**Console sideboard for dining rooms and halls**

**Who it is for**
- Households that serve and store tableware along one wall, often in a passage and with small children about.
- They want a serving top, drawers, closed cupboards and an open low shelf in one piece of oak furniture.

**What it must hold**
- Top: 50 kg. Low shelf: 25 kg. Each drawer and each cupboard: 10 kg.
- Table linen folded to 650 × 280 mm, lying flat, and cutlery in a drawer of its own.
- Plates 280 mm across, taken straight out, and glasses 250 mm tall.
- Baskets 260 mm high on the shelf.

**Size and mass**
- No wider than 1,900 mm; no more than 500 mm from wall to foremost face.
- Serving height 750 to 950 mm.
- Stands against a wall with a skirting board up to 25 mm thick.
- A vacuum head 90 mm high passes under the shelf from the front.
- No more than 75 kg empty, for two people to carry.

**Use and safety**
- No metal shows on the closed fronts. Each opens with one hand at no more than 25 N and stays shut.
- Stands unaided with every door and loaded drawer open, the top and shelf empty.
- Does not overturn when a child puts 250 N on an open, loaded drawer front. The house wall may be drilled.
- The shelf's long edge sags no more than 2 mm under its load.

**Surroundings and service**
- Heated rooms, 35 to 65% humidity. Fronts must not bind in any season.
- Moving fittings must be replaceable from general trade supply.

**Making**
- 300 a year, in batches, by a furniture joinery workshop.
- No moulds or press tools of our own; drilling jigs are acceptable.

**Design reasoning**

**Load cases**

Three cases govern. The shelf has a long span and a 2 mm sag limit. Open drawers bring the weight forward of the feet. A child then adds 250 N at the worst point. Strength under 50 kg on the top is easier: at mid-span between the partitions, 500 N stresses a 22 mm top to only about 3 MPa and bends it by about 2 mm (822 mm span, plywood at 8 GPa).

**1. A case hung between two end frames**

The case is 1,630 mm long, 410 deep and 394 high, with its top at 860. I compare two other stands. Legs under the case would be 466 mm long and resist lengthwise sway only at their tops. Solid end panels to the floor would work, but a 22 mm panel of frame size weighs 4 kg, against about 3 kg for an open frame with a slat. The frames overlap the case ends by 340 mm in height, and the shelf ties them together lower down.

Loaded, the case puts about 720 N on each frame (57 kg of case and 90 kg of contents, halved). A child's 250 N at one end of an open drawer adds 250 × 1,230 / 1,630 = 190 N to the nearer frame. Six screws and four dowels share these 910 N, at 91 N each on average. Open drawers and the child act ahead of the frames, so the front fixings take more; their share is still to be worked out.

**2. Wide drawers in the middle, cupboards at the ends**

Two drawers side by side would leave about 348 mm inside each, too narrow for the linen. Stacked, they are 768 × 326 mm inside, with 152 mm of depth in the lower and 104 in the upper. The doors hinge on the case ends, so they open away from the drawers.

A cupboard is 364 mm wide and 332 high. Under the catch 300 mm remains for glasses. Beside the hinge arms 325 mm remains for plates. Between shelf and case there is 302 mm for baskets.

**3. Plywood where boards are wide, solid oak where they are narrow**

A solid top 406 mm deep would move about 3 mm over three points of moisture, while the frame rails, with their grain along the depth, would not. The joints would take the difference. Case, shelf, slats and doors are therefore oak-veneered plywood. To save mass it has softwood inside its birch outer plies, and weighs about 600 kg/m³. Oak lippings 2 mm thick cover the exposed edges.

The case corners are mitred, so no board edge shows on the top or the ends. Four 8 mm dowels in each mitre locate and reinforce the glue.

**4. Opening a front that has no handle**

Push latches need inward travel, and these inset fronts shut against fixed edges. Instead the fronts carry raised oak panels 18 mm thick. Their upper and lower edges are bevelled behind at 30°, 16 mm deep, with a 2 mm land so that there is no feather edge. Fingers have 27 to 30 mm of room above and below each panel.

The panels are glued only along their middle 72 mm, so they can swell. On the doors they stop 25 mm short of the hinge edge. At 95° they then pass about 3 mm in front of the case end; panels run to the hinge edge would strike it.

**5. Drawer stroke set by balance**

With both drawers out 270 mm and 100 N in each, drawers and contents put about 58 Nm forward of the front glides. The rest of the sideboard, doors open, holds it down with about 72 Nm. Full-extension runners, with 80 mm more stroke, would add 344 N × 0.08 m = 28 Nm and tip it. I take three-quarter extension and accept that the rear 112 mm of each box stays inside the case.

The back is a full 18 mm board for the same reason: its 6.3 kg sits 325 mm behind the glide rim and supplies 20 Nm.

**6. The child on the drawer**

The spare 14 Nm does not resist 250 N × 0.35 m = 87 Nm. Ballast for the rest, some 23 kg at the back, would break the mass limit. Two webbing straps tie the case to the wall at 791 mm. They share (87 − 14) / 0.79 = about 92 N and are rated at 500 N each. Their case anchors are screwed through the back, 25 mm into the partitions.

**7. Keeping the shelf straight**

A 25 mm plywood shelf alone sags 3.6 mm under 250 N spread over 1,630 mm. A thicker board adds weight over the whole area. A 36 mm square oak stretcher glued beneath makes the shelf about four times as stiff: 0.9 mm from the load, 1.3 mm with its own weight. It leaves 103 mm above the floor. Under a lasting load, creep adds some 60 to 80%, which makes 2.1 to 2.3 mm. The stretcher must therefore be deeper, and the vacuum head leaves 13 mm for that.

**8. Fronts that can be set and can swell**

The gaps are 2.5 mm. The solid oak drawer backings, 199.5 and 143 mm high, grow about 1.5 and 1.1 mm over three points of moisture, from about 9% when made to 12% at 65% humidity. Half of each closes the gap between them, leaving 1.2 mm. Above the upper drawer 1.9 mm remains, which the 2 mm bend of a loaded top would close. That bend must be worked out with the top continuous over the partitions, and with creep; if it is still too much, this gap must be wider. The front screws pass through 8 mm holes in the boxes, which gives 2 mm of setting each way.

**Making, at 300 a year**

- *Case panels:* sawn and mitred, then grooved and bored on the router. Grooves are 8 mm deep in 22 mm board.
- *Other plywood boards:* sawn to size and, except for the drawer bottoms, bored on the router or in jigs.
- *Frame members:* one oak moulding, 44 mm wide and tapering from 30 to 23 mm toward the window, mitred and bored in a bushed jig.
- *Strips, back framing and stretcher:* planed oak, sawn and bored in jigs.
- *Raised panels and backings:* oak, shaped on the router. The bevel is cut from behind.
- *Drawer walls:* 14 mm maple with half-blind dovetails. The tails are rounded to fit the sockets that the cutter leaves.
- *Lippings:* oak edging, eased before gluing, so the boards are cut 2 mm small at each lipped edge.

**Bought parts**

- 35 mm cup hinges for inset doors, with plate screws 32 mm apart
- 350 mm ball-bearing runners rated at 45 kg, in 13 mm of side room
- 15 N double roller catches and strikes
- Angle brackets, glides, straps, dowels and screws

**Assembly**

1. Lip the boards. Glue up each end frame round its slat and fit the glides. With the frame flat, dowel, glue and screw on its case end.
2. Screw the runners to the partitions, the stop strips to the top and the framing to the back. Glue the stretcher under the shelf.
3. Build partitions, cupboard floors and back onto the bottom, then add the top. The back's framing stands 1 mm clear of the cupboard faces, so the grooves alone locate the back.
4. Push case and shelf onto one side, close with the other in the clamp, compare diagonals and fit the shelf brackets.
5. Fit the catches and hang the doors.
6. Glue the drawer boxes, screw on the runners and fronts, slide the drawers in and set the gaps.
7. Screw on the strap anchors. The installer fixes the others to the wall and draws the straps taut.

**Check against the brief**

| Target | Verdict |
|---|---|
| Width up to 1,900 | Met: 1,690 |
| Wall to front up to 500 | Met: 448, with 30 behind for the skirting |
| Serving height | Met: 860 |
| Linen, cutlery, plates, glasses, baskets | Met, by the clear sizes above |
| 90 mm vacuum head | Met: 103 |
| Mass up to 75 kg | Not shown yet: 49 + 22 + 2 = 73 (0.081 m³ of plywood at 600 kg/m³, 0.031 m³ of hardwood at 700, 2 kg of steel), without glue and finish; the board's density to be had from its supplier, the sideboard to be weighed |
| Rated loads | To be tested |
| No metal on closed fronts | Met |
| Opening up to 25 N, stays shut | To be tested; catches and runner detents are rated at 15 N |
| Stands unaided, all open | Met by calculation, 72 against 58 Nm; to be tested |
| Child on a drawer | To be tested, with the straps fixed |
| Shelf sag up to 2 mm | Met by calculation when first loaded: 1.3; missed with creep: 2.1 to 2.3, until the stretcher is deepened; creep to be tested |
| Fronts free in all seasons | Between the drawers, met by calculation: 1.2 mm left; under a loaded top, open until its bend is worked out |
| Replaceable fittings | Met: common trade types, the hinges with standard hole patterns |
| No moulds or press tools of our own | Met: all made parts are sawn, planed or routed, with drilling jigs |

The thick back and the stretcher add mass, but I keep them for balance and stiffness. With an all-birch plywood of 680 kg/m³ the sideboard would weigh about 80 kg, 5 kg too much. The lighter board, of about 600 kg/m³, saves 0.081 × 80 = 6.5 kg. It leaves only 14 Nm of spare balance, which must be confirmed on the first sideboard, as must the weight and the sag of top and shelf. Without the straps, some 40 N down on a loaded, open drawer tips the sideboard when the other drawer, equally loaded, and the doors are open too. No interlock stops both drawers opening together, so the straps are not optional. The level gaps round the drawers will vary visibly, by about 1 to 2 mm, with the seasons.

design.py (build123d, millimetres) builds the pieces and their assembly, and ends with product, the parts list, where each made piece names the folder of its shop programs. Its other words: bodies: what moves as one, the first standing still; joins: how the copies of a body hold; joints: a tree, each at 0 in the pose drawn; stops: copies that meet at the end of a range; loops: pins that close a linkage; followers: pushed along until they touch; order: each copy with the way it comes from, and how far; show: about six seconds of the product at work; carries: the load of its use; yearly: how many are made in a year; spec: the ratings, loads, sizes and flows of such a product. Part 1 of 2:

FILE: design.py
"""Oak console sideboard: a mitred case with two drawers and two doors, hung between two open frames."""
from cmath import phase, rect
from collections import namedtuple
from math import acos, degrees, radians, tan

from build123d import *


# Plywood is a light one of about 600 kg/m3, with softwood inside its birch outer plies.
# It is bought veneered, in oak or (drawer bottoms) maple; every open edge is cut back for an oak lipping.
# The lippings are cut to size and eased on their own, not trimmed flush on the board
LIP = 2                                      # their thickness

# Case
CASE_W, CASE_D, CASE_H, CASE_T, HEIGHT = 1630, 410, 394, 22, 860
BOARD, EASE = 18, 1                          # inner boards and fronts; broken edges
INNER_X, INNER_H, MID_Z = CASE_W / 2 - CASE_T, CASE_H - 2 * CASE_T, HEIGHT - CASE_H / 2
LOW_Z, HIGH_Z = MID_Z - INNER_H / 2, MID_Z + INNER_H / 2
STOP_Y, BACK_Y, PARTITION_X = 28, 385, 420   # the fronts shut against the edges at STOP_Y
INNER_D, INNER_Y = BACK_Y - STOP_Y - LIP, (BACK_Y + STOP_Y + LIP) / 2
WELL_X = PARTITION_X - BOARD / 2             # half the room for the drawers
BAY_W = INNER_X - WELL_X - BOARD             # a cupboard
BAY_X, BAY_H, BAY_Z = INNER_X - BAY_W / 2, INNER_H - BOARD, MID_Z + BOARD / 2
BACK_T = BOARD                               # a full board, whose weight offsets the open drawers
BACK_GROOVE, GROOVE_PLAY, EDGE_PLAY = 8, 0.4, 0.5
STRIP_W, CLEAT_W, CLEAT_T = 40, 25, 20
FRAMING_PLAY = 1                             # the back's framing stands clear of each face of its cupboard
FRAMING_W, FRAMING_H = BAY_W - 2 * FRAMING_PLAY, BAY_H - 2 * FRAMING_PLAY
STRIP_Y, STRIP_Z = STOP_Y + STRIP_W / 2, HIGH_Z - BOARD
FLOOR_SCREW_X, FLOOR_SCREW_Y = 163, 359
STRIP_SCREW_X, BACK_FIXINGS = 105, (-96, 96)

# Tip restraint: behind each partition a strap is drawn level and taut between an anchor on the case and one on the wall
WALL_GAP, ANCHOR_Z = 30, 128                 # room for a skirting board and the fingers; height over the case's middle
ANCHOR_PITCH, ANCHOR_W, ANCHOR_EYE, ANCHOR_RISE = 44, 12, 24, 5
STRAP_W, STRAP_T = 20, 1.2
STRAP_SPAN = CASE_D + WALL_GAP - BACK_Y - BACK_T

# Stand: the frames' outer faces slope in toward the window
FRAME_D, FRAME_H, MEMBER_W, MEMBER_T, MEMBER_THIN = 378, 800, 44, 30, 23
GLIDE_D, GLIDE_H, GLIDE_PITCH = 25, 6, 280
STEM_D, STEM_L = 4, 16                       # a glide's screw
FRAME_Y, FRAME_Z = CASE_D - FRAME_D / 2, GLIDE_H + FRAME_H / 2
UPRIGHT_Y = (FRAME_D - MEMBER_W) / 2
SLAT_L, SLAT_W, SLAT_T = FRAME_H - 2 * MEMBER_W, 148, BOARD
SHELF_TOP, SHELF_T = 164, 25
SHELF_L, SHELF_D = CASE_W - 2 * LIP, FRAME_D - 2 * LIP
STRETCHER_W = 36                             # square rail under the middle of the shelf
BRACKET_LEG, BRACKET_W, BRACKET_T, BRACKET_HOLE = 22, 18, 2, 12
FIX_EDGE, FIX_ZS, SEAT_ZS = 16, (-80, 0, 80), (-40, 40)    # screws and dowels from the case into each upright

# Dowels and screws
DOWEL_D, DOWEL_L, PEG_L, GLUE_ROOM = 8, 32, 24, 0.5
IN_FACE, IN_MITRE, MITRE_INSET = 13, 10, 8   # a dowel's depth in a board's face and in a case end
CASE_DOWEL_YS, FRAME_DOWEL_YS, FRAME_DOWEL_Z = (48, 144, 240, 336), (22, 35), 12
SLAT_DOWEL_PITCH, PEG_PITCH = 64, 256
PAIR_PITCH, STRETCHER_DOWEL_XS = 18, (-672, -224, 224, 672)    # a pair joins the shelf to an upright, or the stretcher to a slat
FRONT_SCREW_X, FRONT_SCREW_ZS = 288, {"Lower": (558, 622), "Upper": (742, 782)}
SHORT_SCREW, FITTING_SCREW, MEDIUM_SCREW, BOARD_SCREW, LONG_SCREW = (3.5, 12), (3.5, 16), (3.5, 20), (4, 35), (4, 45)
CLEAT_SCREW, FRONT_SCREW, WASHER_HEAD = (4, 30), (4, 30), (14, 2.5)
PILOT, CLEARANCE, TIP_ROOM = {3.5: 2.5, 4: 2.8}, {3.5: 4, 4: 4.5}, 0.5

# Fronts
GAP, DRAWER_W, SPLIT_Z, CORNER_R = 2.5, 830, 690, 1.5
DOOR_W, DOOR_H = INNER_X - DRAWER_W / 2 - 2 * GAP, INNER_H - 2 * GAP
DOOR_X, FRONT_Y = INNER_X - GAP - DOOR_W / 2, STOP_Y - BOARD
BORDER, GRIP_ANGLE, GRIP_LAND = 25, 30, 2    # slab left bare at the hinge side; finger bevel and its land
GRIP = (BOARD - GRIP_LAND) * tan(radians(GRIP_ANGLE))
GLUE_BAND, RELIEF = 72, 0.5                  # the solid panels are glued along their middle only, free to swell
BACKING_Z = {"Lower": (LOW_Z + GAP, SPLIT_Z), "Upper": (SPLIT_Z + GAP, HIGH_Z - GAP)}
PANEL_H, PANEL_Z = {"Lower": 150, "Upper": 114}, {"Lower": 590, "Upper": 751}
DOOR_OPEN, DOOR_MOST = {-1: 83, 1: 86}, 95

# Drawer boxes with half-blind dovetails, on ball-bearing runners
RUNNER_L, RUNNER_H, RUNNER_WALL, STROKE = 350, 35, 1.2, 270
RUNNER_T, RUNNER_SETBACK = 13, 2             # a half-inch runner takes 12.7 to 13.5 of side room, and stands back from the edge
RUNNER_TRACK, RUNNER_WEB, RUNNER_HOLES, RUNNER_RISE, RUNNER_PITCH = 10, 19, (-128, 0, 128), 63, 200
RUNNER_Z = {"Lower": MID_Z - RUNNER_PITCH / 2, "Upper": MID_Z + RUNNER_PITCH / 2}
RUNNER_Y = STOP_Y + RUNNER_SETBACK + RUNNER_L / 2
BOX_W, BOX_D, BOX_H, WALL = 2 * (WELL_X - RUNNER_T), RUNNER_L + 2 * RUNNER_SETBACK, {"Lower": 168, "Upper": 120}, 14
BASE_T, BASE_RISE, BASE_GROOVE = 6, 10, 6
TAIL_W, TAIL_L, TAIL_SLOPE, TAIL_PITCH = 14, 7.6, 14, 24
TAIL_T, SIDE_L = WALL - TAIL_W / 2, BOX_D - 2 * (WALL - TAIL_L)    # tails and sockets are straight for TAIL_T, then round

# Cup hinges: 35 cup with the 52 x 5.5 screw pattern, plate on the System 32 line 37 behind the door.
# They are drawn shut, x from the case end inward, y from the case front.
HINGE_PITCH, CUP_D, CUP_DEPTH, CUP_EDGE, CUP_SCREW_EDGE, CUP_SCREW_PITCH = 165, 35, 12, 22.5, 28, 52
PLATE_Y, PLATE_SCREW_PITCH, STEEL = STOP_Y + 37, 32, 1.5
ARM_H, LINK_H, LINK_T, AXLE_D, EYE_D, LUG_D, PLAY = 16, 14, 2, 3, 5, 6, 0.1
FLANGE_W, FLANGE_H, CUP_WALL, CUP_MOUTH_W, CUP_MOUTH_H = 26, 66, 1, 30, 20
ARM_OUTLINE = [(33, 27), (39, 27), (39, 40), (20, 68), (15, 110), (STEEL, 110), (STEEL, 62), (26, 35)]
PLATE_OUTLINE = [(59, -27), (85, -26), (105, -15), (105, 15), (85, 26), (59, 27)]
ADJUSTERS, SPARE_SLOT_Y, SPARE_HOLE_Y = [(16, 78), (14, 98)], 81, 96
SETTING = 2                                  # each way: a door's height, a catch's depth, a strike sideways, a drawer's front
INNER_LINK, OUTER_LINK = [(28, 33), (8, 31)], [(36, 27), (21, 21), (14, 27)]    # from the arm to the cup

# Double roller catches
CATCH_X, CATCH_DROP, CATCH_SCREW_PITCH = 461, 7.5, 22
ROLLER_D, ROLLER_H, ROLLER_X, ROLLER_Y, ROLLER_TRAVEL = 9, 10, 5.5, -12, 3
SPEAR_H = ROLLER_H - 2 * SETTING
CATCH_OUTLINE = [(-7, 6), (-7, -6), (-11, -9), (-11, -15), (11, -15), (11, -9), (7, -6), (7, 6)]
SPEAR_OUTLINE = [(-1, 0), (1, 0), (1, 9), (3, 13), (0.5, 18), (-0.5, 18), (-3, 13), (-1, 9)]

X, Y, Z = Vector(1, 0, 0), Vector(0, 1, 0), Vector(0, 0, 1)
BOTH, LEVELS, SIDE = (-1, 1), ("Lower", "Upper"), {-1: "Left", 1: "Right"}

# Holes. A wooden piece lies with its length along x and its worked face at z = 0.
Bore = namedtuple("Bore", "at into d depth sink", defaults=[0])


def dowel_holes(points, depth, into=-Z):
    return [Bore(p, into, DOWEL_D, depth + GLUE_ROOM) for p in points]


def pilots(points, screw, through, into=-Z, z=0):
    """Pilot holes for screws that first pass through so much of another piece."""
    d, length = screw
    return [Bore((*p, z), into, PILOT[d], length - through + TIP_ROOM) for p in points]


def screw_holes(points, screw, depth, sunk=True, z=0):
    d = screw[0]
    return [Bore((*p, z), -Z, CLEARANCE[d], depth, 2 * d if sunk else 0) for p in points]


def fitting_holes(points, into=-Z):
    return [Bore(p, into, CLEARANCE[FITTING_SCREW[0]], BRACKET_T, 2 * FITTING_SCREW[0]) for p in points]


def both_ends(holes):
    return holes(-1) + holes(1)


def case_mitre_holes(e):
    points = [(e * (INNER_X + MITRE_INSET), y, -MITRE_INSET) for y in CASE_DOWEL_YS]
    return dowel_holes(points, DOWEL_L - IN_MITRE, -e * X)


def partition_edge_holes(e):
    points = [(e * INNER_H / 2, y - INNER_Y, -BOARD / 2) for y in CASE_DOWEL_YS]
    return dowel_holes(points, DOWEL_L - IN_FACE, -e * X)


def frame_mitre_holes(e, length, into):
    return dowel_holes([(e * (length / 2 - y), y, -FRAME_DOWEL_Z) for y in FRAME_DOWEL_YS], DOWEL_L / 2, into)


def slat_end_holes(e):
    return dowel_holes([(e * SLAT_L / 2, k * SLAT_DOWEL_PITCH / 2, -SLAT_T / 2) for k in BOTH], DOWEL_L / 2, -e * X)


def shelf_dowel_ys(k):
    """From the shelf's middle: the pair in the slat (0) or in an upright."""
    return [k * UPRIGHT_Y + j * (PAIR_PITCH if k else SLAT_DOWEL_PITCH) / 2 for j in BOTH]


def shelf_end_holes(e, pairs=(-1, 0, 1)):
    points = [(e * SHELF_L / 2, y, -SHELF_T / 2) for k in pairs for y in shelf_dowel_ys(k)]
    return dowel_holes(points, DOWEL_L - IN_FACE - LIP, -e * X)


def stretcher_end_holes(e):
    return dowel_holes([(e * CASE_W / 2, k * PAIR_PITCH / 2, -STRETCHER_W / 2) for k in BOTH], DOWEL_L - IN_FACE, -e * X)


def upright_holes(hand):
    shelf, case = SHELF_TOP - FRAME_Z, MID_Z - FRAME_Z
    return (both_ends(lambda e: frame_mitre_holes(e, FRAME_H, -Y))
            + dowel_holes([(hand * (shelf - SHELF_T / 2), FRAME_D / 2 - y, 0) for y in shelf_dowel_ys(1)], IN_FACE)
            + pilots([(hand * (shelf - SHELF_T - BRACKET_HOLE), MEMBER_W / 2)], MEDIUM_SCREW, BRACKET_T)
            + dowel_holes([(hand * (case + z), FIX_EDGE, 0) for z in SEAT_ZS], PEG_L - IN_MITRE)
            + pilots([(hand * (case + z), FIX_EDGE) for z in FIX_ZS], LONG_SCREW, CASE_T))


def frame_screw_holes(k):
    """The rear screws are sunk in the floor of the back's groove."""
    groove = BACK_GROOVE * (k > 0)
    return screw_holes([(z, FRAME_Y + k * (FRAME_D / 2 - FIX_EDGE)) for z in FIX_ZS], LONG_SCREW, CASE_T - groove, z=-groove)


def seat_holes(k):
    return dowel_holes([(z, FRAME_Y + k * (FRAME_D / 2 - FIX_EDGE), -CASE_T) for z in SEAT_ZS], IN_MITRE, Z)


def peg_holes(s, level):
    points = [(s * BORDER / 2 + k * PEG_PITCH / 2, PANEL_Z[level] - MID_Z, -BOARD) for k in BOTH]
    return dowel_holes(points, PEG_L / 2, Z)


def cup_pilots(s):
    heights = [(h * HINGE_PITCH + k * CUP_SCREW_PITCH) / 2 for h in BOTH for k in BOTH]
    return pilots([(s * (CUP_SCREW_EDGE - DOOR_W / 2), y) for y in heights], FITTING_SCREW, STEEL)


def strike_pilots(s):
    points = [(s * (DOOR_X - CATCH_X) + k * CATCH_SCREW_PITCH / 2, STRIP_Z - CATCH_DROP - MID_Z) for k in BOTH]
    return pilots(points, SHORT_SCREW, STEEL)


def door_holes(s):
    cups = [Bore((s * (CUP_EDGE - DOOR_W / 2), h * HINGE_PITCH / 2, 0), -Z, CUP_D, CUP_DEPTH + EDGE_PLAY) for h in BOTH]
    return cups + cup_pilots(s) + strike_pilots(s) + peg_holes(s, "Lower") + peg_holes(s, "Upper")


def front_screws(level, zero_z):
    return [(k * FRONT_SCREW_X, z - zero_z, 0) for k in BOTH for z in FRONT_SCREW_ZS[level]]


def backing_peg_holes(level):
    return dowel_holes([(k * PEG_PITCH, PANEL_Z[level] - sum(BACKING_Z[level]) / 2, -BOARD) for k in BOTH], PEG_L / 2, Z)


def backing_holes(level):
    return [Bore(p, -Z, PILOT[FRONT_SCREW[0]], BOARD) for p in front_screws(level, sum(BACKING_Z[level]) / 2)] + backing_peg_holes(level)


def box_front_holes(level):
    """Oversize, so that the front is set to its gaps before the washer heads clamp it."""
    return [Bore(p, -Z, FRONT_SCREW[0] + 2 * SETTING, WALL) for p in front_screws(level, RUNNER_Z[level] - RUNNER_RISE)]


def partition_screws(e):
    """Through the back into the partitions' edges; the upper pairs also hold the strap anchors."""
    points = [(s * PARTITION_X, e * ANCHOR_Z + k * ANCHOR_PITCH / 2) for s in BOTH for k in BOTH]
    return screw_holes(points, LONG_SCREW, BACK_T, sunk=e < 0)


LONG_HOLES = both_ends(case_mitre_holes) + dowel_holes([(s * PARTITION_X, y, 0) for s in BOTH for y in CASE_DOWEL_YS], IN_FACE)
TOP_HOLES = LONG_HOLES + pilots([(s * BAY_X + k * STRIP_SCREW_X, STRIP_Y) for s in BOTH for k in BOTH], BOARD_SCREW, BOARD)
BOTTOM_HOLES = LONG_HOLES + pilots(
    [(s * BAY_X + k * FLOOR_SCREW_X, FLOOR_SCREW_Y) for s in BOTH for k in BOTH], BOARD_SCREW, BOARD)
PLATE_PILOTS = pilots(
    [((h * HINGE_PITCH + k * PLATE_SCREW_PITCH) / 2, PLATE_Y) for h in BOTH for k in BOTH], MEDIUM_SCREW, STEEL)
END_HOLES = both_ends(frame_screw_holes) + both_ends(seat_holes) + PLATE_PILOTS + dowel_holes(
    [(e * (INNER_H / 2 + MITRE_INSET), y, -MITRE_INSET) for e in BOTH for y in CASE_DOWEL_YS], IN_MITRE)
RUNNER_PILOTS = pilots(
    [(z - MID_Z, RUNNER_Y + y - INNER_Y) for z in RUNNER_Z.values() for y in RUNNER_HOLES], FITTING_SCREW, RUNNER_WALL)
PARTITION_HOLES = RUNNER_PILOTS + both_ends(partition_edge_holes) + pilots(
    [(e * ANCHOR_Z + k * ANCHOR_PITCH / 2, INNER_D / 2) for e in BOTH for k in BOTH], LONG_SCREW, BACK_T, -Y, -BOARD / 2)
FLOOR_HOLES = screw_holes([(k * FLOOR_SCREW_X, FLOOR_SCREW_Y - INNER_Y) for k in BOTH], BOARD_SCREW, BOARD)
STRIP_SCREWS = screw_holes([(k * STRIP_SCREW_X, 0) for k in BOTH], BOARD_SCREW, BOARD)
CATCH_PILOTS = pilots([(BAY_X - CATCH_X + k * CATCH_SCREW_PITCH / 2, 0) for k in BOTH], SHORT_SCREW, STEEL)
STILE_XS = [s * BAY_X + k * (FRAMING_W - CLEAT_W) / 2 for s in BOTH for k in BOTH]
CLEAT_ZS = [BAY_Z + k * (FRAMING_H - CLEAT_W) / 2 for k in BOTH]
FRAMING_PILOTS = pilots([(x, 0) for x in BACK_FIXINGS], CLEAT_SCREW, BACK_T)
FRAMING_SCREWS = screw_holes([(x, BAY_Z + z - MID_Z) for x in STILE_XS for z in BACK_FIXINGS]
                             + [(s * BAY_X + x, z - MID_Z) for s in BOTH for x in BACK_FIXINGS for z in CLEAT_ZS], CLEAT_SCREW, BACK_T)
BACK_HOLES = FRAMING_SCREWS + both_ends(partition_screws)
ANCHOR_HOLES = screw_holes([(k * ANCHOR_PITCH / 2, 0) for k in BOTH], LONG_SCREW, BRACKET_T, z=BRACKET_T)
RAIL_HOLES = (both_ends(lambda e: frame_mitre_holes(e, FRAME_D, -e * X))
              + dowel_holes([(k * SLAT_DOWEL_PITCH / 2, MEMBER_W, -SLAT_T / 2) for k in BOTH], DOWEL_L / 2, -Y))
GLIDE_PILOTS = pilots([(k * GLIDE_PITCH / 2, 0) for k in BOTH], (STEM_D, STEM_L + 1), 0, Y, -MEMBER_T / 2)
SLAT_HOLES = both_ends(slat_end_holes) + dowel_holes(
    [(SHELF_TOP - SHELF_T / 2 - FRAME_Z, y, 0) for y in shelf_dowel_ys(0)]
    + [(SHELF_TOP - SHELF_T - STRETCHER_W / 2 - FRAME_Z, k * PAIR_PITCH / 2, 0) for k in BOTH], IN_FACE)
SHELF_PILOTS = pilots([(s * (CASE_W / 2 - BRACKET_HOLE), k * UPRIGHT_Y) for s in BOTH for k in BOTH], MEDIUM_SCREW, BRACKET_T)
SHELF_HOLES = SHELF_PILOTS + both_ends(shelf_end_holes) + dowel_holes([(x, 0, 0) for x in STRETCHER_DOWEL_XS], IN_FACE)
STRETCHER_DOWELS = dowel_holes([(x, 0, 0) for x in STRETCHER_DOWEL_XS], DOWEL_L - IN_FACE)
STRETCHER_HOLES = STRETCHER_DOWELS + both_ends(stretcher_end_holes)
LIPPING_HOLES = [Bore((b.at[1], SHELF_T / 2, 0), -Z, DOWEL_D, LIP) for b in shelf_end_holes(1)]
BRACKET_HOLES = fitting_holes([(0, BRACKET_HOLE, BRACKET_T)]) + fitting_holes([(0, BRACKET_T, BRACKET_HOLE)], -Y)
DOOR_PANEL_HOLES = dowel_holes([(k * PEG_PITCH / 2, 0, 0) for k in BOTH], PEG_L / 2)
DRAWER_PANEL_HOLES = dowel_holes([(k * PEG_PITCH, 0, 0) for k in BOTH], PEG_L / 2)
SIDE_PILOTS = pilots([(x, RUNNER_RISE) for x in RUNNER_HOLES], SHORT_SCREW, RUNNER_WALL, Z, -WALL)

# Sections of the frame members, the raised panels and the lippings, as (y, z)
MEMBER_SECTION = [(0, -EASE), (0, EASE - MEMBER_T), (EASE, -MEMBER_T), (MEMBER_W, -MEMBER_THIN), (MEMBER_W, 0), (EASE, 0)]
PANEL_SECTION = {level: [(GRIP - h / 2, 0), (-h / 2, GRIP_LAND - BOARD), (-h / 2, -BOARD),
                         (h / 2, -BOARD), (h / 2, GRIP_LAND - BOARD), (h / 2 - GRIP, 0)] for level, h in PANEL_H.items()}
LIPPING_SECTION = {w: [(0, 0), (0, EASE - LIP), (EASE, -LIP), (w - EASE, -LIP), (w, EASE - LIP), (w, 0)]
                   for w in (BOARD, CASE_T, SHELF_T)}
BELOW, ABOVE = (Align.CENTER, Align.CENTER, Align.MAX), (Align.CENTER, Align.CENTER, Align.MIN)
FROM_EDGE, STANDING = (Align.CENTER, Align.MIN, Align.MAX), (Align.CENTER, Align.MIN)


# Features that several pieces share
def mouth(bore):
    return Plane(bore.at, z_dir=-bore.into).location


def drill(holes):
    for bore in holes:
        with Locations(mouth(bore)):
            if bore.sink:
                CounterSinkHole(bore.d / 2, bore.sink / 2, bore.depth, counter_sink_angle=90)
            else:
                Hole(bore.d / 2, bore.depth)


def setting_slots(face, points):
    """Countersunk slots along the face's y, by which a fitting is set before its screws are tightened."""
    with BuildPart() as slot:
        with BuildSketch():
            SlotCenterToCenter(2 * SETTING, 2 * FITTING_SCREW[0], rotation=90)
        extrude(amount=-STEEL, taper=45)
    with Locations(face), Locations(points):
        add(slot.part, mode=Mode.SUBTRACT)


def board(length, width, thickness, holes=()):
    with BuildPart() as part:
        Box(length, width, thickness, align=BELOW)
        drill(holes)
    return part.part


def case_panel(length, holes):
    with BuildPart() as part:
        with Locations((0, LIP)):
            Box(length, CASE_D - 2 * LIP, CASE_T, align=FROM_EDGE)
        for e in BOTH:
            split(bisect_by=Plane((e * length / 2, 0, -CASE_T), z_dir=(-e, 0, -1)))
        with Locations((0, BACK_Y)):
            Box(length, BACK_T + GROOVE_PLAY, BACK_GROOVE, align=FROM_EDGE, mode=Mode.SUBTRACT)
        drill(holes)
    return part.part


def moulding(section, length, holes=(), mitres=()):
    with BuildPart() as part:
        with BuildSketch(Plane.YZ):
            Polygon(*section, align=None)
        extrude(amount=length / 2, both=True)
        for e in mitres:
            split(bisect_by=Plane((e * length / 2, 0, 0), z_dir=(-e, -1, 0)))
        drill(holes)
    return part.part

def raised_panel(length, level, holes):
    with BuildPart() as part:
        with BuildSketch(Plane.YZ):
            Polygon(*PANEL_SECTION[level], align=None)
        extrude(amount=length / 2, both=True)
        fillet(part.edges().group_by(Axis.Z)[0], EASE)
        with GridLocations(0, 2 * GLUE_BAND, 1, 2):
            Box(length, GLUE_BAND, RELIEF, align=BELOW, mode=Mode.SUBTRACT)
        drill(holes)
    return part.part

def socket_wall(level, holes=()):
    with BuildPart() as part:
        Box(BOX_W, BOX_H[level], WALL, align=FROM_EDGE)
        with BuildSketch(Plane.XY.offset(-TAIL_L)):
            with Locations((0, BOX_H[level] / 2)), GridLocations(BOX_W, TAIL_PITCH, 2, BOX_H[level] // TAIL_PITCH):
                SlotCenterToCenter(2 * TAIL_T, TAIL_W)
        extrude(amount=TAIL_L, taper=TAIL_SLOPE, mode=Mode.SUBTRACT)
        with Locations((0, BASE_RISE)):
            Box(BOX_W, BASE_T + GROOVE_PLAY, BASE_GROOVE, align=FROM_EDGE, mode=Mode.SUBTRACT)
        drill(holes)
    return part.part


# The wooden pieces
def make_top():
    return case_panel(CASE_W, TOP_HOLES)


def make_bottom():
    return case_panel(CASE_W, BOTTOM_HOLES)


def make_case_end():
    return case_panel(CASE_H, END_HOLES)


def make_partition():
    return board(INNER_H, INNER_D, BOARD, PARTITION_HOLES)


def make_cupboard_floor():
    return board(BAY_W - EDGE_PLAY, INNER_D, BOARD, FLOOR_HOLES)


def make_stop_strip():
    return board(BAY_W - EDGE_PLAY, STRIP_W, BOARD, STRIP_SCREWS + CATCH_PILOTS)


def make_back():
    tongue = BACK_GROOVE - EDGE_PLAY
    return board(2 * (INNER_X + tongue), INNER_H + 2 * tongue, BACK_T, BACK_HOLES)


def make_back_stile():
    return board(FRAMING_H, CLEAT_W, CLEAT_T, FRAMING_PILOTS)


def make_back_cleat():
    return board(FRAMING_W - 2 * CLEAT_W - EDGE_PLAY, CLEAT_W, CLEAT_T, FRAMING_PILOTS)


def make_upright(hand):
    return moulding(MEMBER_SECTION, FRAME_H, upright_holes(hand), mitres=BOTH)


def make_top_rail():
    return moulding(MEMBER_SECTION, FRAME_D, RAIL_HOLES, mitres=BOTH)


def make_floor_rail():
    return moulding(MEMBER_SECTION, FRAME_D, RAIL_HOLES + GLIDE_PILOTS, mitres=BOTH)


def make_slat():
    return board(SLAT_L, SLAT_W - 2 * LIP, SLAT_T, SLAT_HOLES)


def make_shelf():
    return board(SHELF_L, SHELF_D, SHELF_T, SHELF_HOLES)


def make_stretcher():
    with BuildPart() as part:
        Box(CASE_W, STRETCHER_W, STRETCHER_W, align=BELOW)
        fillet(part.edges().filter_by(Axis.X), EASE)
        drill(STRETCHER_HOLES)
    return part.part


def make_door(s):
    return board(DOOR_W - 2 * LIP, DOOR_H - 2 * LIP, BOARD, door_holes(s))


def make_case_lipping(length):
    return moulding(LIPPING_SECTION[CASE_T], length, mitres=BOTH)


def make_shelf_lipping(length, holes=()):
    return moulding(LIPPING_SECTION[SHELF_T], length, holes)


def make_board_lipping(length):
    return moulding(LIPPING_SECTION[BOARD], length)


def make_door_panel(level):
    return raised_panel(DOOR_W - BORDER, level, DOOR_PANEL_HOLES)


def make_drawer_backing(level):
    low, high = BACKING_Z[level]
    with BuildPart() as part:
        with BuildSketch():
            RectangleRounded(DRAWER_W, high - low, CORNER_R)
        extrude(amount=-BOARD)
        fillet(part.edges().filter_by(Plane.XY), EASE)
        drill(backing_holes(level))
    return part.part


def make_drawer_panel(level):
    return raised_panel(DRAWER_W, level, DRAWER_PANEL_HOLES)


def make_box_front(level):
    return socket_wall(level, box_front_holes(level))


def make_box_back(level):
    return socket_wall(level)


def make_box_side(level):
    tip_w = TAIL_PITCH - TAIL_W + 2 * TAIL_L * tan(radians(TAIL_SLOPE))
    with BuildPart() as part:
        Box(SIDE_L - 2 * TAIL_L, BOX_H[level], WALL, align=FROM_EDGE)
        with BuildSketch(*[Plane((e * SIDE_L / 2, BOX_H[level] / 2, -WALL), Z, -e * X) for e in BOTH]):
            with GridLocations(0, TAIL_PITCH, 1, BOX_H[level] // TAIL_PITCH):
                SlotCenterToCenter(2 * TAIL_T, tip_w)
        extrude(amount=TAIL_L, taper=TAIL_SLOPE)
        split(bisect_by=Plane.XY.offset(-WALL))
        with Locations((0, BASE_RISE)):
            Box(SIDE_L, BASE_T + GROOVE_PLAY, BASE_GROOVE, align=FROM_EDGE, mode=Mode.SUBTRACT)
        drill(SIDE_PILOTS)
    return part.part


def make_box_bottom():
    less = 2 * (WALL - BASE_GROOVE + EDGE_PLAY)
    return board(BOX_W - less, BOX_D - less, BASE_T)


# Bought fittings
def make_hinge_arm():
    # Cranked arm, its screws that set the door sideways and in depth, and the mounting plate as one piece
    axles = INNER_LINK[0], OUTER_LINK[0]
    with BuildPart() as part:
        with BuildSketch():
            Polygon(*ARM_OUTLINE, align=None)
            with Locations(*axles):
                Circle(LUG_D / 2)
        extrude(amount=ARM_H / 2, both=True)
        with Locations(INNER_LINK[0]):
            Box(30, 26, LINK_H, mode=Mode.SUBTRACT)
        with Locations(*axles):
            Cylinder((AXLE_D - PLAY) / 2, ARM_H)
        with Locations(ADJUSTERS):
            Cylinder(4, 10, rotation=(0, 90, 0))
        with BuildSketch(Plane.YZ) as plate:
            Polygon(*PLATE_OUTLINE, align=None)
            fillet(plate.vertices(), 5)
            with Locations((SPARE_SLOT_Y, 0)), GridLocations(0, PLATE_SCREW_PITCH, 1, 2):
                SlotOverall(11, 4.5, rotation=90, mode=Mode.SUBTRACT)
            with Locations((SPARE_HOLE_Y, 0)), GridLocations(0, PLATE_SCREW_PITCH - 2 * SETTING, 1, 2):
                Circle(AXLE_D / 2, mode=Mode.SUBTRACT)
        extrude(amount=STEEL)
        setting_slots(Plane.YZ.offset(STEEL), [(PLATE_Y, k * PLATE_SCREW_PITCH / 2) for k in BOTH])
    return part.part


def make_hinge_cup():
    axles = INNER_LINK[-1], OUTER_LINK[-1]
    face = Plane((GAP + CUP_EDGE, STOP_Y, 0), X, Y)
    with BuildPart() as part:
        with BuildSketch(face):
            Circle(CUP_D / 2 - PLAY)
        extrude(amount=-CUP_DEPTH)
        with BuildSketch(face), Locations((CUP_SCREW_EDGE - CUP_EDGE, 0)):
            RectangleRounded(FLANGE_W, FLANGE_H, 4)
        extrude(amount=STEEL)
        with BuildSketch():
            SlotArc(Edge.make_line(*axles), LUG_D - 2 * PLAY)
            split(bisect_by=face)
        extrude(amount=ARM_H / 2, both=True)
        with BuildSketch(face.offset(CUP_WALL - CUP_DEPTH)):
            Circle(CUP_D / 2 - CUP_WALL)
            Rectangle(CUP_D, CUP_MOUTH_H, mode=Mode.INTERSECT)
            with Locations((-CUP_D / 2, 0)):
                Rectangle(22, CUP_D, mode=Mode.SUBTRACT)
            Rectangle(CUP_MOUTH_W, LINK_H)
        extrude(amount=2 * CUP_DEPTH, mode=Mode.SUBTRACT)
        with Locations((GAP, STOP_Y)):
            Box(CUP_D, CUP_DEPTH, LINK_H, align=(Align.CENTER, Align.MIN, Align.CENTER), mode=Mode.SUBTRACT)
        with Locations(*axles):
            Cylinder((AXLE_D - PLAY) / 2, ARM_H)
        drill(fitting_holes([(GAP + CUP_SCREW_EDGE, STOP_Y + STEEL, k * CUP_SCREW_PITCH / 2) for k in BOTH], -Y))
    return part.part


def make_hinge_link(path):
    with BuildPart() as part:
        with BuildSketch():
            for a, b in zip(path, path[1:]):
                SlotArc(Edge.make_line(a, b), LINK_T)
            with Locations(path[0], path[-1]):
                Circle(EYE_D / 2)
                Circle(AXLE_D / 2, mode=Mode.SUBTRACT)
        extrude(amount=(LINK_H - PLAY) / 2, both=True)
    return part.part


def make_runner_track():
    """Outer member, closed at the rear and with a tab at the front."""
    with BuildPart() as part:
        Box(RUNNER_H, RUNNER_L, RUNNER_TRACK, align=ABOVE)
        with Locations((0, -RUNNER_WALL, RUNNER_WALL)):
            Box(RUNNER_H - 2 * RUNNER_WALL, RUNNER_L, RUNNER_TRACK - 2 * RUNNER_WALL, align=ABOVE, mode=Mode.SUBTRACT)
            Box(RUNNER_WEB + 4, RUNNER_L, RUNNER_TRACK, align=ABOVE, mode=Mode.SUBTRACT)
        with Locations((0, (RUNNER_WALL - RUNNER_L) / 2)):
            Box(RUNNER_WEB / 2, RUNNER_WALL, RUNNER_T / 2, align=ABOVE)
        drill(fitting_holes([(0, y, RUNNER_WALL) for y in RUNNER_HOLES]))
    return part.part


def make_runner_slide():
    # Inner member with its stop, drawn to fill the side room; balls, hold-in and release lever are left out
    race_w, race_t = RUNNER_H - 2 * (RUNNER_WALL + PLAY), RUNNER_TRACK - 2 * (RUNNER_WALL + PLAY)
    with BuildPart() as part:
        with BuildSketch(Plane.XZ.offset(RUNNER_WALL / 2)), Locations((0, RUNNER_WALL + PLAY)):
            for wall, mode in (0, Mode.ADD), (RUNNER_WALL, Mode.SUBTRACT):
                Rectangle(race_w - 2 * wall, race_t - wall, align=STANDING, mode=mode)
                Rectangle(RUNNER_WEB - 2 * wall, RUNNER_T - RUNNER_WALL - PLAY - wall, align=STANDING, mode=mode)
        extrude(amount=(RUNNER_L - RUNNER_WALL) / 2, both=True)
        with Locations((0, STROKE + RUNNER_WALL - RUNNER_L / 2, RUNNER_T)):
            Box(RUNNER_WEB / 2, RUNNER_WALL, RUNNER_T / 2 + 1, align=FROM_EDGE)
        drill(fitting_holes([(0, y, RUNNER_T - RUNNER_WALL) for y in RUNNER_HOLES], Z))
    return part.part


def make_catch():
    # Base and housing; the rollers' axles run in its slots, and the spring that draws them together is left out
    with BuildPart() as part:
        with BuildSketch():
            RectangleRounded(CATCH_SCREW_PITCH + 10, 16, 3)
        extrude(amount=STEEL)
        with BuildSketch() as housing:
            Polygon(*CATCH_OUTLINE, align=None)
            fillet(housing.vertices(), 2)
        extrude(amount=CATCH_DROP + ROLLER_H / 2 + 1)
        with Locations((0, ROLLER_Y, CATCH_DROP)):
            Box(30, 26, ROLLER_H + 2 * PLAY, mode=Mode.SUBTRACT)
        with BuildSketch(), Locations((0, ROLLER_Y)), GridLocations(2 * ROLLER_X + ROLLER_TRAVEL, 0, 2, 1):
            SlotCenterToCenter(ROLLER_TRAVEL, AXLE_D)
        extrude(amount=2 * CATCH_DROP, mode=Mode.SUBTRACT)
        setting_slots(Plane.XY.offset(STEEL), [(k * CATCH_SCREW_PITCH / 2, 0) for k in BOTH])
    return part.part


def make_catch_roller():
    with BuildPart() as part:
        Cylinder(ROLLER_D / 2, ROLLER_H)
        fillet(part.edges().filter_by(GeomType.CIRCLE), EASE)
        Cylinder((AXLE_D - PLAY) / 2, ROLLER_H + 2)
    return part.part


def make_strike():
    with BuildPart() as part:
        with BuildSketch():
            SlotCenterToCenter(CATCH_SCREW_PITCH + 2 * SETTING, 10)
        extrude(amount=STEEL)
        with BuildSketch(Plane.XZ):
            Polygon(*SPEAR_OUTLINE, align=None)
        extrude(amount=SPEAR_H / 2, both=True)
        setting_slots(Plane((0, 0, STEEL), Y, Z), [(0, k * CATCH_SCREW_PITCH / 2) for k in BOTH])
    return part.part


def make_bracket():
    with BuildPart() as part:
        for leg in Plane.XY, Plane.ZX:
            with BuildSketch(leg):
                SlotOverall(2 * BRACKET_LEG, BRACKET_W, rotation=90 if leg == Plane.XY else 0)
            extrude(amount=BRACKET_T)
        for leg in Plane.XY, Plane.ZX:
            split(bisect_by=leg)
        drill(BRACKET_HOLES)
    return part.part


def make_strap_anchor():
    with BuildPart() as part:
        with BuildSketch():
            SlotCenterToCenter(ANCHOR_PITCH, ANCHOR_W)
        extrude(amount=BRACKET_T)
        Box(ANCHOR_EYE + 2 * BRACKET_T, ANCHOR_W, ANCHOR_RISE + BRACKET_T, align=ABOVE)
        fillet(part.edges().filter_by(Axis.Y).group_by(Axis.Z)[-1], BRACKET_T)
        with Locations((0, 0, BRACKET_T)):
            Box(ANCHOR_EYE, ANCHOR_W, ANCHOR_RISE - BRACKET_T, align=ABOVE, mode=Mode.SUBTRACT)
        drill(ANCHOR_HOLES)
    return part.part


def make_wall_strap():
    # A loop through both anchors' eyes; its ladder buckle and the tail by which it is drawn taut are left out
    inside = STRAP_SPAN - 2 * ANCHOR_RISE
    with BuildPart() as part:
        with BuildSketch(Plane.YZ):
            RectangleRounded(ANCHOR_W + 2 * STRAP_T, inside + 2 * STRAP_T, STRAP_T)
            Rectangle(ANCHOR_W, inside, mode=Mode.SUBTRACT)
        extrude(amount=STRAP_W / 2, both=True)
    return part.part


def make_glide():
    with BuildPart() as part:
        Cylinder(GLIDE_D / 2, GLIDE_H, align=ABOVE)
        fillet(part.edges().sort_by(Axis.Z)[-1], EASE)
        Cylinder(STEM_D / 2, STEM_L, align=BELOW)
    return part.part


def make_dowel(length):
    with BuildPart() as part:
        Cylinder(DOWEL_D / 2 - 0.04, length, align=ABOVE)
        chamfer(part.edges().filter_by(GeomType.CIRCLE), EASE)
    return part.part


def make_screw(d, length):
    with BuildPart() as part:
        with BuildSketch(Plane.XZ):
            Polygon((0, 0), (0, -length), (0.15, -length), (d / 2, 1.2 * d - length), (d / 2, -d / 2), (d, 0), align=None)
        revolve(axis=Axis.Z)
    return part.part


def make_front_screw():
    (d, length), (head_d, head_h) = FRONT_SCREW, WASHER_HEAD
    with BuildPart() as part:
        with BuildSketch(Plane.XZ):
            Polygon((0, head_h), (0, -length), (0.15, -length), (d / 2, 1.2 * d - length), (d / 2, 0),
                    (head_d / 2, 0), (head_d / 2, 1), (d, head_h), align=None)
        revolve(axis=Axis.Z)
    return part.part


# Where each copy stands, what is glued to what, and the order of work
PLACES, AT, BODIES, JOINS = {}, {}, {"carcass": []}, []
JOINTS, LOOPS, STOPS, FOLLOWERS, GROUPS = [], [], [], [], {}


def facing(origin, z_dir, y_dir=Y):
    return Plane(origin, y_dir.cross(z_dir), z_dir).location


def copy(piece, place):
    PLACES.setdefault(piece, []).append(place)
    name = f"{piece}-{len(PLACES[piece])}"
    AT[name] = place
    return name


def put(copies, way, travel=60):
    return {"put": copies, "from": way, "travel": travel}


def group(name, *steps):
    """Builds a sub-assembly on the bench."""
    GROUPS[f"@{name}"] = {"group": name, "steps": list(steps)}
    return f"@{name}"


def members(name):
    return [m for step in GROUPS[name]["steps"] for n in step["put"] for m in members(n)] if name in GROUPS else [name]


def glue(piece, *others):
    JOINS.extend([piece, other, "glue"] for other in others)


def lipping(piece, host, out, reach, thickness=BOARD):
    """Glues a lipping to the host's edge that looks out this way, so far from its origin."""
    strip = copy(piece, AT[host] * facing(reach * out - thickness * Z, -out, Z))
    glue(strip, host)
    return put([strip], -AT[strip].z_axis.direction)


def case_lippings(piece, host):
    return [{"put": [host]}, lipping(piece, host, -Y, -LIP, CASE_T), lipping(piece, host, Y, CASE_D - LIP, CASE_T)]


def dowelled(host, holes, mate, kind="Dowel", through=None):
    """Glues dowels into the host's holes, for the mate to be glued onto; they may pass through a lipping."""
    dowels = [copy(kind, AT[host] * mouth(b) * Pos(0, 0, GLUE_ROOM - b.depth)) for b in holes]
    glue(host, *dowels)
    glue(mate, through or host, *dowels)
    return put(dowels, AT[dowels[0]].z_axis.direction, DOWEL_L)


def screwed(size, host, holes, proud=0, opening=None):
    """Drives screws into the host's holes, proud by a fitting's thickness; some come in by an opening of the case."""
    screws = [copy("Screw {}x{}".format(*size), AT[host] * mouth(b) * Pos(0, 0, proud)) for b in holes]
    way = AT[screws[0]].z_axis.direction
    return {"put": screws, "path": [100 * way, 100 * opening]} if opening else put(screws, way)


def hinge_pose(angle):
    """Turn of the inner and the outer link, when the door is open by this angle."""
    a, c, b, d = (complex(*link[end]) for link in (INNER_LINK, OUTER_LINK) for end in (0, -1))
    cup = (d - c) * rect(1, radians(-angle))
    span = b - cup - a
    spread = acos((abs(c - a) ** 2 + abs(span) ** 2 - abs(d - b) ** 2) / (2 * abs(c - a) * abs(span)))
    moved = a + rect(abs(c - a), phase(span) - spread)
    return degrees(phase((moved - a) / (c - a))), degrees(phase((moved + cup - b) / (d - b)))


def turned(point, angle):
    return Pos(*point) * Rot(Z=angle) * Pos(*point).inverse()

def build_back():
    back = copy("Back", facing((0, BACK_Y + BACK_T, MID_Z), Y, Z))
    cleats = [copy("Back cleat", facing((s * BAY_X, BACK_Y, z), Y, Z)) for s in BOTH for z in CLEAT_ZS]
    stiles = [copy("Back stile", facing((x, BACK_Y, BAY_Z), Y, X)) for x in STILE_XS]
    glue(back, *cleats, *stiles)
    return group("Framed back", {"put": [back]}, put(stiles, -Y), put(cleats, -Y), screwed(CLEAT_SCREW, back, FRAMING_SCREWS))

def build_case():
    """The case without its ends."""
    bottom, top = copy("Bottom", facing((0, 0, LOW_Z), Z)), copy("Top", facing((0, 0, HIGH_Z), -Z))
    below, above = (case_lippings("Long case lipping", panel) for panel in (bottom, top))
    glue("Back-1", bottom, top)
    for number, s in enumerate(BOTH, 1):
        partition = copy("Partition", facing((s * WELL_X, INNER_Y, MID_Z), -s * X))
        floor = copy("Cupboard floor", facing((s * BAY_X, INNER_Y, LOW_Z + BOARD), Z))
        strip = copy("Stop strip", facing((s * BAY_X, STRIP_Y, STRIP_Z), -Z, s * Y))
        tracks = [copy("Runner track", facing((s * WELL_X, RUNNER_Y, z), -s * X)) for z in RUNNER_Z.values()]
        glue(floor, bottom)
        glue(strip, top)
        wall = group(f"{SIDE[s]} partition", {"put": [partition]}, lipping("Partition lipping", partition, -Y, INNER_D / 2),
                     put(tracks, -s * X), screwed(FITTING_SCREW, partition, RUNNER_PILOTS, RUNNER_WALL),
                     dowelled(partition, partition_edge_holes(-s), bottom), dowelled(partition, partition_edge_holes(s), top))
        deck = group(f"{SIDE[s]} floor", {"put": [floor]}, lipping("Floor lipping", floor, -Y, INNER_D / 2))
        below += [put([wall], Z), put([deck], Z), screwed(BOARD_SCREW, floor, FLOOR_HOLES),
                  dowelled(bottom, case_mitre_holes(s), f"Case end-{number}")]
        above += [put([strip], -Z), screwed(BOARD_SCREW, strip, STRIP_SCREWS), dowelled(top, case_mitre_holes(-s), f"Case end-{number}")]
    return group("Case", *below, put([build_back()], Z), put([group("Top with strips", *above)], Z),
                 screwed(LONG_SCREW, "Back-1", partition_screws(-1)))


def build_side(s):
    """Glues up an end frame; the case end is dowelled, glued and screwed to it while it lies flat on the bench."""
    x, inward = s * CASE_W / 2, -s * X
    slat = copy("Slat", facing((x, FRAME_Y, FRAME_Z), inward, s * Y))
    rails = {e: copy(piece, facing((x, FRAME_Y, FRAME_Z + e * FRAME_H / 2), inward, -e * Z))
             for e, piece in zip(BOTH, ("Floor rail", "Top rail"))}
    uprights = {k: copy(f"{SIDE[-k * s]}-hand upright", facing((x, FRAME_Y + k * FRAME_D / 2, FRAME_Z), inward, -k * Y))
                for k in BOTH}
    glides = [copy("Glide", AT[rails[-1]] * mouth(b)) for b in GLIDE_PILOTS]
    end = copy("Case end", facing((s * INNER_X, 0, MID_Z), inward))
    glue(end, "Back-1")
    frame = [{"put": [slat]}, *[lipping("Slat lipping", slat, k * Y, SLAT_W / 2 - LIP) for k in BOTH]]
    panel = case_lippings("Short case lipping", end)
    for e, rail in rails.items():
        frame += [dowelled(slat, slat_end_holes(e), rail), put([rail], e * Z)]
    for k, upright in uprights.items():
        frame += [dowelled(rail, frame_mitre_holes(k * e * s, FRAME_D, -k * e * s * X), upright) for e, rail in rails.items()]
        frame += [put([upright], k * Y)]
        panel += [dowelled(end, seat_holes(k), upright, "Short dowel")]
    return group(f"{SIDE[s]} side", *frame, put(glides, -Z), put([group(f"{SIDE[s]} end", *panel)], inward),
                 screwed(LONG_SCREW, end, frame_screw_holes(-1)), screwed(BOARD_SCREW, end, frame_screw_holes(1)))


def build_shelf():
    under = (0, FRAME_Y, SHELF_TOP - SHELF_T)
    shelf, stretcher = copy("Shelf", facing(under, -Z)), copy("Stretcher", facing(under, Z))
    ends = {s: lipping("Short shelf lipping", shelf, -s * X, SHELF_L / 2, SHELF_T) for s in BOTH}
    steps = [{"put": [shelf]}, *ends.values(), *[lipping("Long shelf lipping", shelf, k * Y, SHELF_D / 2, SHELF_T) for k in BOTH],
             dowelled(stretcher, STRETCHER_DOWELS, shelf) | {"from": -Z}, put([stretcher], -Z)]
    for number, s in enumerate(BOTH, 1):
        mates = {0: f"Slat-{number}", **{k: f"{SIDE[-k * s]}-hand upright-{number}" for k in BOTH}}
        steps += [dowelled(shelf, shelf_end_holes(-s, [k]), mate, through=ends[s]["put"][0]) for k, mate in mates.items()]
        steps += [dowelled(stretcher, stretcher_end_holes(s), mates[0])]
    return group("Shelf with stretcher", *steps)


def build_bracket(s, k):
    bracket = copy("Bracket", facing((s * CASE_W / 2, FRAME_Y + k * UPRIGHT_Y, SHELF_TOP - SHELF_T), -s * X, -Z))
    return [put([bracket], -Z), *[screwed(MEDIUM_SCREW, bracket, [hole]) for hole in BRACKET_HOLES]]


def build_restraint(s):
    """The far anchor is screwed to the wall with the case pulled out; the strap is drawn taut as the case is pushed back."""
    # The kit's two wall screws and plugs are packed with it and left out
    place = facing((s * PARTITION_X, BACK_Y + BACK_T, MID_Z + ANCHOR_Z), Y, X)
    near, far = copy("Strap anchor", place), copy("Strap anchor", place * Pos(Z=STRAP_SPAN) * Rot(X=180))
    strap = copy("Wall strap", place * Pos(Z=STRAP_SPAN / 2))
    JOINS.extend([strap, anchor, "linked"] for anchor in (near, far))
    return [put([near], Y), screwed(LONG_SCREW, near, ANCHOR_HOLES), put([far], Y), {"put": [strap], "in_place": "threaded"}]


def build_drawer(level, number):
    name, z = f"{level} drawer", RUNNER_Z[level] - RUNNER_RISE
    front = copy(f"{level} box front", facing((0, STOP_Y + WALL, z), Y, Z))
    back = copy(f"{level} box back", facing((0, STOP_Y + BOX_D - WALL, z), -Y, Z))
    base = copy("Box bottom", facing((0, RUNNER_Y, z + BASE_RISE + BASE_T), Z))
    backing = copy(f"{name} backing", facing((0, STOP_Y, sum(BACKING_Z[level]) / 2), Y, Z))
    panel = copy(f"{name} panel", facing((0, FRONT_Y, PANEL_Z[level]), Y, Z))
    glue(base, front, back)
    steps = [{"put": [front]}, put([base], Y), put([back], Y)]
    for s in BOTH:
        side = copy(f"{level} box side", facing((s * (BOX_W / 2 - WALL), RUNNER_Y, z), -s * X, Z))
        slide = copy("Runner slide", facing((s * WELL_X, RUNNER_Y, RUNNER_Z[level]), -s * X))
        glue(side, front, back, base)
        steps += [put([side], s * X), put([slide], s * X), screwed(SHORT_SCREW, side, SIDE_PILOTS, RUNNER_WALL)]
    face = group(f"{name} front", {"put": [backing]}, dowelled(backing, backing_peg_holes(level), panel, "Short dowel"), put([panel], -Y))
    screws = [copy("Front screw", AT[front] * mouth(b)) for b in box_front_holes(level)]
    drawer = group(name, *steps, put([face], -Y), put(screws, Y))
    BODIES[name] = members(drawer)
    JOINTS.append({"name": name, "type": "slide", "on": "carcass", "moves": name, "axis": -Y,
                   "at": (WELL_X - RUNNER_T / 2, RUNNER_Y, RUNNER_Z[level]), "range": [0, STROKE]})
    STOPS.extend([{"joint": name, "at": 0, "between": [backing, "Partition lipping-1"]},
                  {"joint": name, "at": STROKE, "between": [slide, f"Runner track-{number + 2}"]}])
    # On the way in, the runners' stops give way on their release levers
    return [put([drawer], -Y, CASE_D)]


def build_door(s, number):
    name, angle = f"{SIDE[s]} door", DOOR_OPEN[s]
    corner = facing((s * INNER_X, 0, MID_Z), -s * Z)
    inner, outer = hinge_pose(angle)
    moves = {"Hinge arm": Location(), "Inner link": turned(INNER_LINK[0], inner), "Outer link": turned(OUTER_LINK[0], outer)}
    moves["Hinge cup"] = moves["Inner link"] * turned(INNER_LINK[-1], -angle - inner)
    swing = corner * moves["Hinge cup"] * corner.inverse()
    slab = copy(name, swing * facing((s * DOOR_X, STOP_Y, MID_Z), Y, Z))
    strike = copy("Strike", swing * facing((s * CATCH_X, STOP_Y, STRIP_Z - CATCH_DROP), Y, Z))
    hinges = [[copy(piece, Pos(Z=h * HINGE_PITCH / 2) * corner * move) for piece, move in moves.items()] for h in BOTH]
    arms, inner_links, outer_links, cups = map(list, zip(*hinges))
    inside, steps = AT[slab].z_axis.direction, [{"put": [slab]}]
    steps += [lipping("Long door lipping", slab, k * Y, DOOR_H / 2 - LIP) for k in BOTH]
    steps += [lipping("Short door lipping", slab, k * X, DOOR_W / 2 - LIP) for k in BOTH]
    for level in LEVELS:
        panel = copy(f"{level} door panel", swing * facing((s * (DOOR_X - BORDER / 2), FRONT_Y, PANEL_Z[level]), Y, Z))
        steps += [dowelled(slab, peg_holes(s, level), panel, "Short dowel"), put([panel], -inside)]
    steps += [put([strike], inside), screwed(SHORT_SCREW, slab, strike_pilots(s), STEEL)]
    door = group(name, *steps, *[put(hinge, inside) for hinge in hinges], screwed(FITTING_SCREW, slab, cup_pilots(s), STEEL))
    first, second, joint = f"{SIDE[s]} inner links", f"{SIDE[s]} outer links", f"{name} on its links"
    BODIES.update({first: inner_links, second: outer_links, name: [m for m in members(door) if m not in arms + inner_links + outer_links]})

    def axle(link, point):
        return {"at": (AT[link] * Pos(*point)).position, "axis": s * Z}

    # The door swings from shut to DOOR_MOST; its range is counted on the inner links, so their turn is added
    # The links have no range of their own: they only rock as far as the door takes them
    # The hinges' friction keeps the door where it is left, and their springs draw it shut at the end
    shut, wide = (a + hinge_pose(a)[0] - angle - inner for a in (0, DOOR_MOST))
    JOINTS.extend([
        {"name": first, "type": "hinge", "on": "carcass", "moves": first, **axle(arms[0], INNER_LINK[0])},
        {"name": second, "type": "hinge", "on": "carcass", "moves": second, **axle(arms[0], OUTER_LINK[0])},
        {"name": joint, "type": "hinge", "on": first, "moves": name, **axle(cups[0], INNER_LINK[-1]), "range": [shut, wide]}])
    LOOPS.append({"between": [second, name], **axle(cups[0], OUTER_LINK[-1])})
    STOPS.extend([{"joint": joint, "at": shut, "between": [slab, f"Stop strip-{number}"]},
                  {"joint": joint, "at": wide, "between": [inner_links[0], outer_links[0]]}])
    return [put([door], -Y, 150), screwed(MEDIUM_SCREW, f"Case end-{number}", PLATE_PILOTS, STEEL, opening=-Y)]


def build_catch(s, number):
    catch = copy("Catch", facing((s * CATCH_X, STRIP_Y, STRIP_Z), -Z))
    rollers = [copy("Catch roller", AT[catch] * Pos(k * ROLLER_X, ROLLER_Y, CATCH_DROP)) for k in BOTH]
    for k, roller in zip(BOTH, rollers):
        name = f"{SIDE[s]} catch, {SIDE[-k].lower()} roller"
        BODIES[name] = [roller]
        JOINTS.append({"name": name, "type": "slide", "on": "carcass", "moves": name, "at": AT[roller].position,
                       "axis": -k * X, "range": [0, ROLLER_TRAVEL]})
        FOLLOWERS.append({"joint": name, "between": [roller, f"Strike-{number}"], "toward": -1})
    return [put([catch, *rollers], -Z), screwed(SHORT_SCREW, f"Stop strip-{number}", CATCH_PILOTS, STEEL)]


# The case and the shelf go onto one side, and the other side closes both in the clamp
ORDER = [{"put": [build_side(-1)]}, put([build_case()], X), put([build_shelf()], X), put([build_side(1)], X)]
for n, side in enumerate(BOTH, 1):
    ORDER += build_bracket(side, -1) + build_bracket(side, 1) + build_catch(side, n) + build_door(side, n)
for n, tier in enumerate(LEVELS, 1):
    ORDER += build_drawer(tier, n)
ORDER += both_ends(build_restraint)
DOORS_SHUT = {j["name"]: j["range"][0] for j in JOINTS if j["moves"].endswith("door")}

if __name__ == "__main__":
    def copies(name, piece):
        return [place * piece for place in PLACES[name]]

    assembly = Compound(children=[
        *copies("Top", make_top()),  # Top
        *copies("Bottom", make_bottom()),  # Bottom
        *copies("Case end", make_case_end()),  # Case end
        *copies("Partition", make_partition()),  # Partition
        *copies("Cupboard floor", make_cupboard_floor()),  # Cupboard floor
        *copies("Stop strip", make_stop_strip()),  # Stop strip
        *copies("Back", make_back()),  # Back
        *copies("Back stile", make_back_stile()),  # Back stile
        *copies("Back cleat", make_back_cleat()),  # Back cleat
        *copies("Left-hand upright", make_upright(-1)),  # Left-hand upright
        *copies("Right-hand upright", make_upright(1)),  # Right-hand upright
        *copies("Top rail", make_top_rail()),  # Top rail
        *copies("Floor rail", make_floor_rail()),  # Floor rail
        *copies("Slat", make_slat()),  # Slat
        *copies("Shelf", make_shelf()),  # Shelf
        *copies("Stretcher", make_stretcher()),  # Stretcher
        *copies("Left door", make_door(-1)),  # Left door
        *copies("Right door", make_door(1)),  # Right door
        *copies("Lower door panel", make_door_panel("Lower")),  # Lower door panel
        *copies("Upper door panel", make_door_panel("Upper")),  # Upper door panel
        *copies("Lower drawer backing", make_drawer_backing("Lower")),  # Lower drawer backing
        *copies("Upper drawer backing", make_drawer_backing("Upper")),  # Upper drawer backing
        *copies("Lower drawer panel", make_drawer_panel("Lower")),  # Lower drawer panel
        *copies("Upper drawer panel", make_drawer_panel("Upper")),  # Upper drawer panel
        *copies("Lower box front", make_box_front("Lower")),  # Lower box front
        *copies("Upper box front", make_box_front("Upper")),  # Upper box front
        *copies("Lower box back", make_box_back("Lower")),  # Lower box back
        *copies("Upper box back", make_box_back("Upper")),  # Upper box back
        *copies("Lower box side", make_box_side("Lower")),  # Lower box side
        *copies("Upper box side", make_box_side("Upper")),  # Upper box side
        *copies("Box bottom", make_box_bottom()),  # Box bottom
        *copies("Long case lipping", make_case_lipping(CASE_W)),  # Long case lipping
        *copies("Short case lipping", make_case_lipping(CASE_H)),  # Short case lipping
        *copies("Long shelf lipping", make_shelf_lipping(CASE_W)),  # Long shelf lipping
        *copies("Short shelf lipping", make_shelf_lipping(SHELF_D, LIPPING_HOLES)),  # Short shelf lipping
        *copies("Long door lipping", make_board_lipping(DOOR_W - 2 * LIP)),  # Long door lipping
        *copies("Short door lipping", make_board_lipping(DOOR_H)),  # Short door lipping
        *copies("Partition lipping", make_board_lipping(INNER_H)),  # Partition lipping
        *copies("Floor lipping", make_board_lipping(BAY_W - EDGE_PLAY)),  # Floor lipping
        *copies("Slat lipping", make_board_lipping(SLAT_L)),  # Slat lipping
        *copies("Hinge arm", make_hinge_arm()),  # Hinge arm
        *copies("Inner link", make_hinge_link(INNER_LINK)),  # Inner link
        *copies("Outer link", make_hinge_link(OUTER_LINK)),  # Outer link
        *copies("Hinge cup", make_hinge_cup()),  # Hinge cup
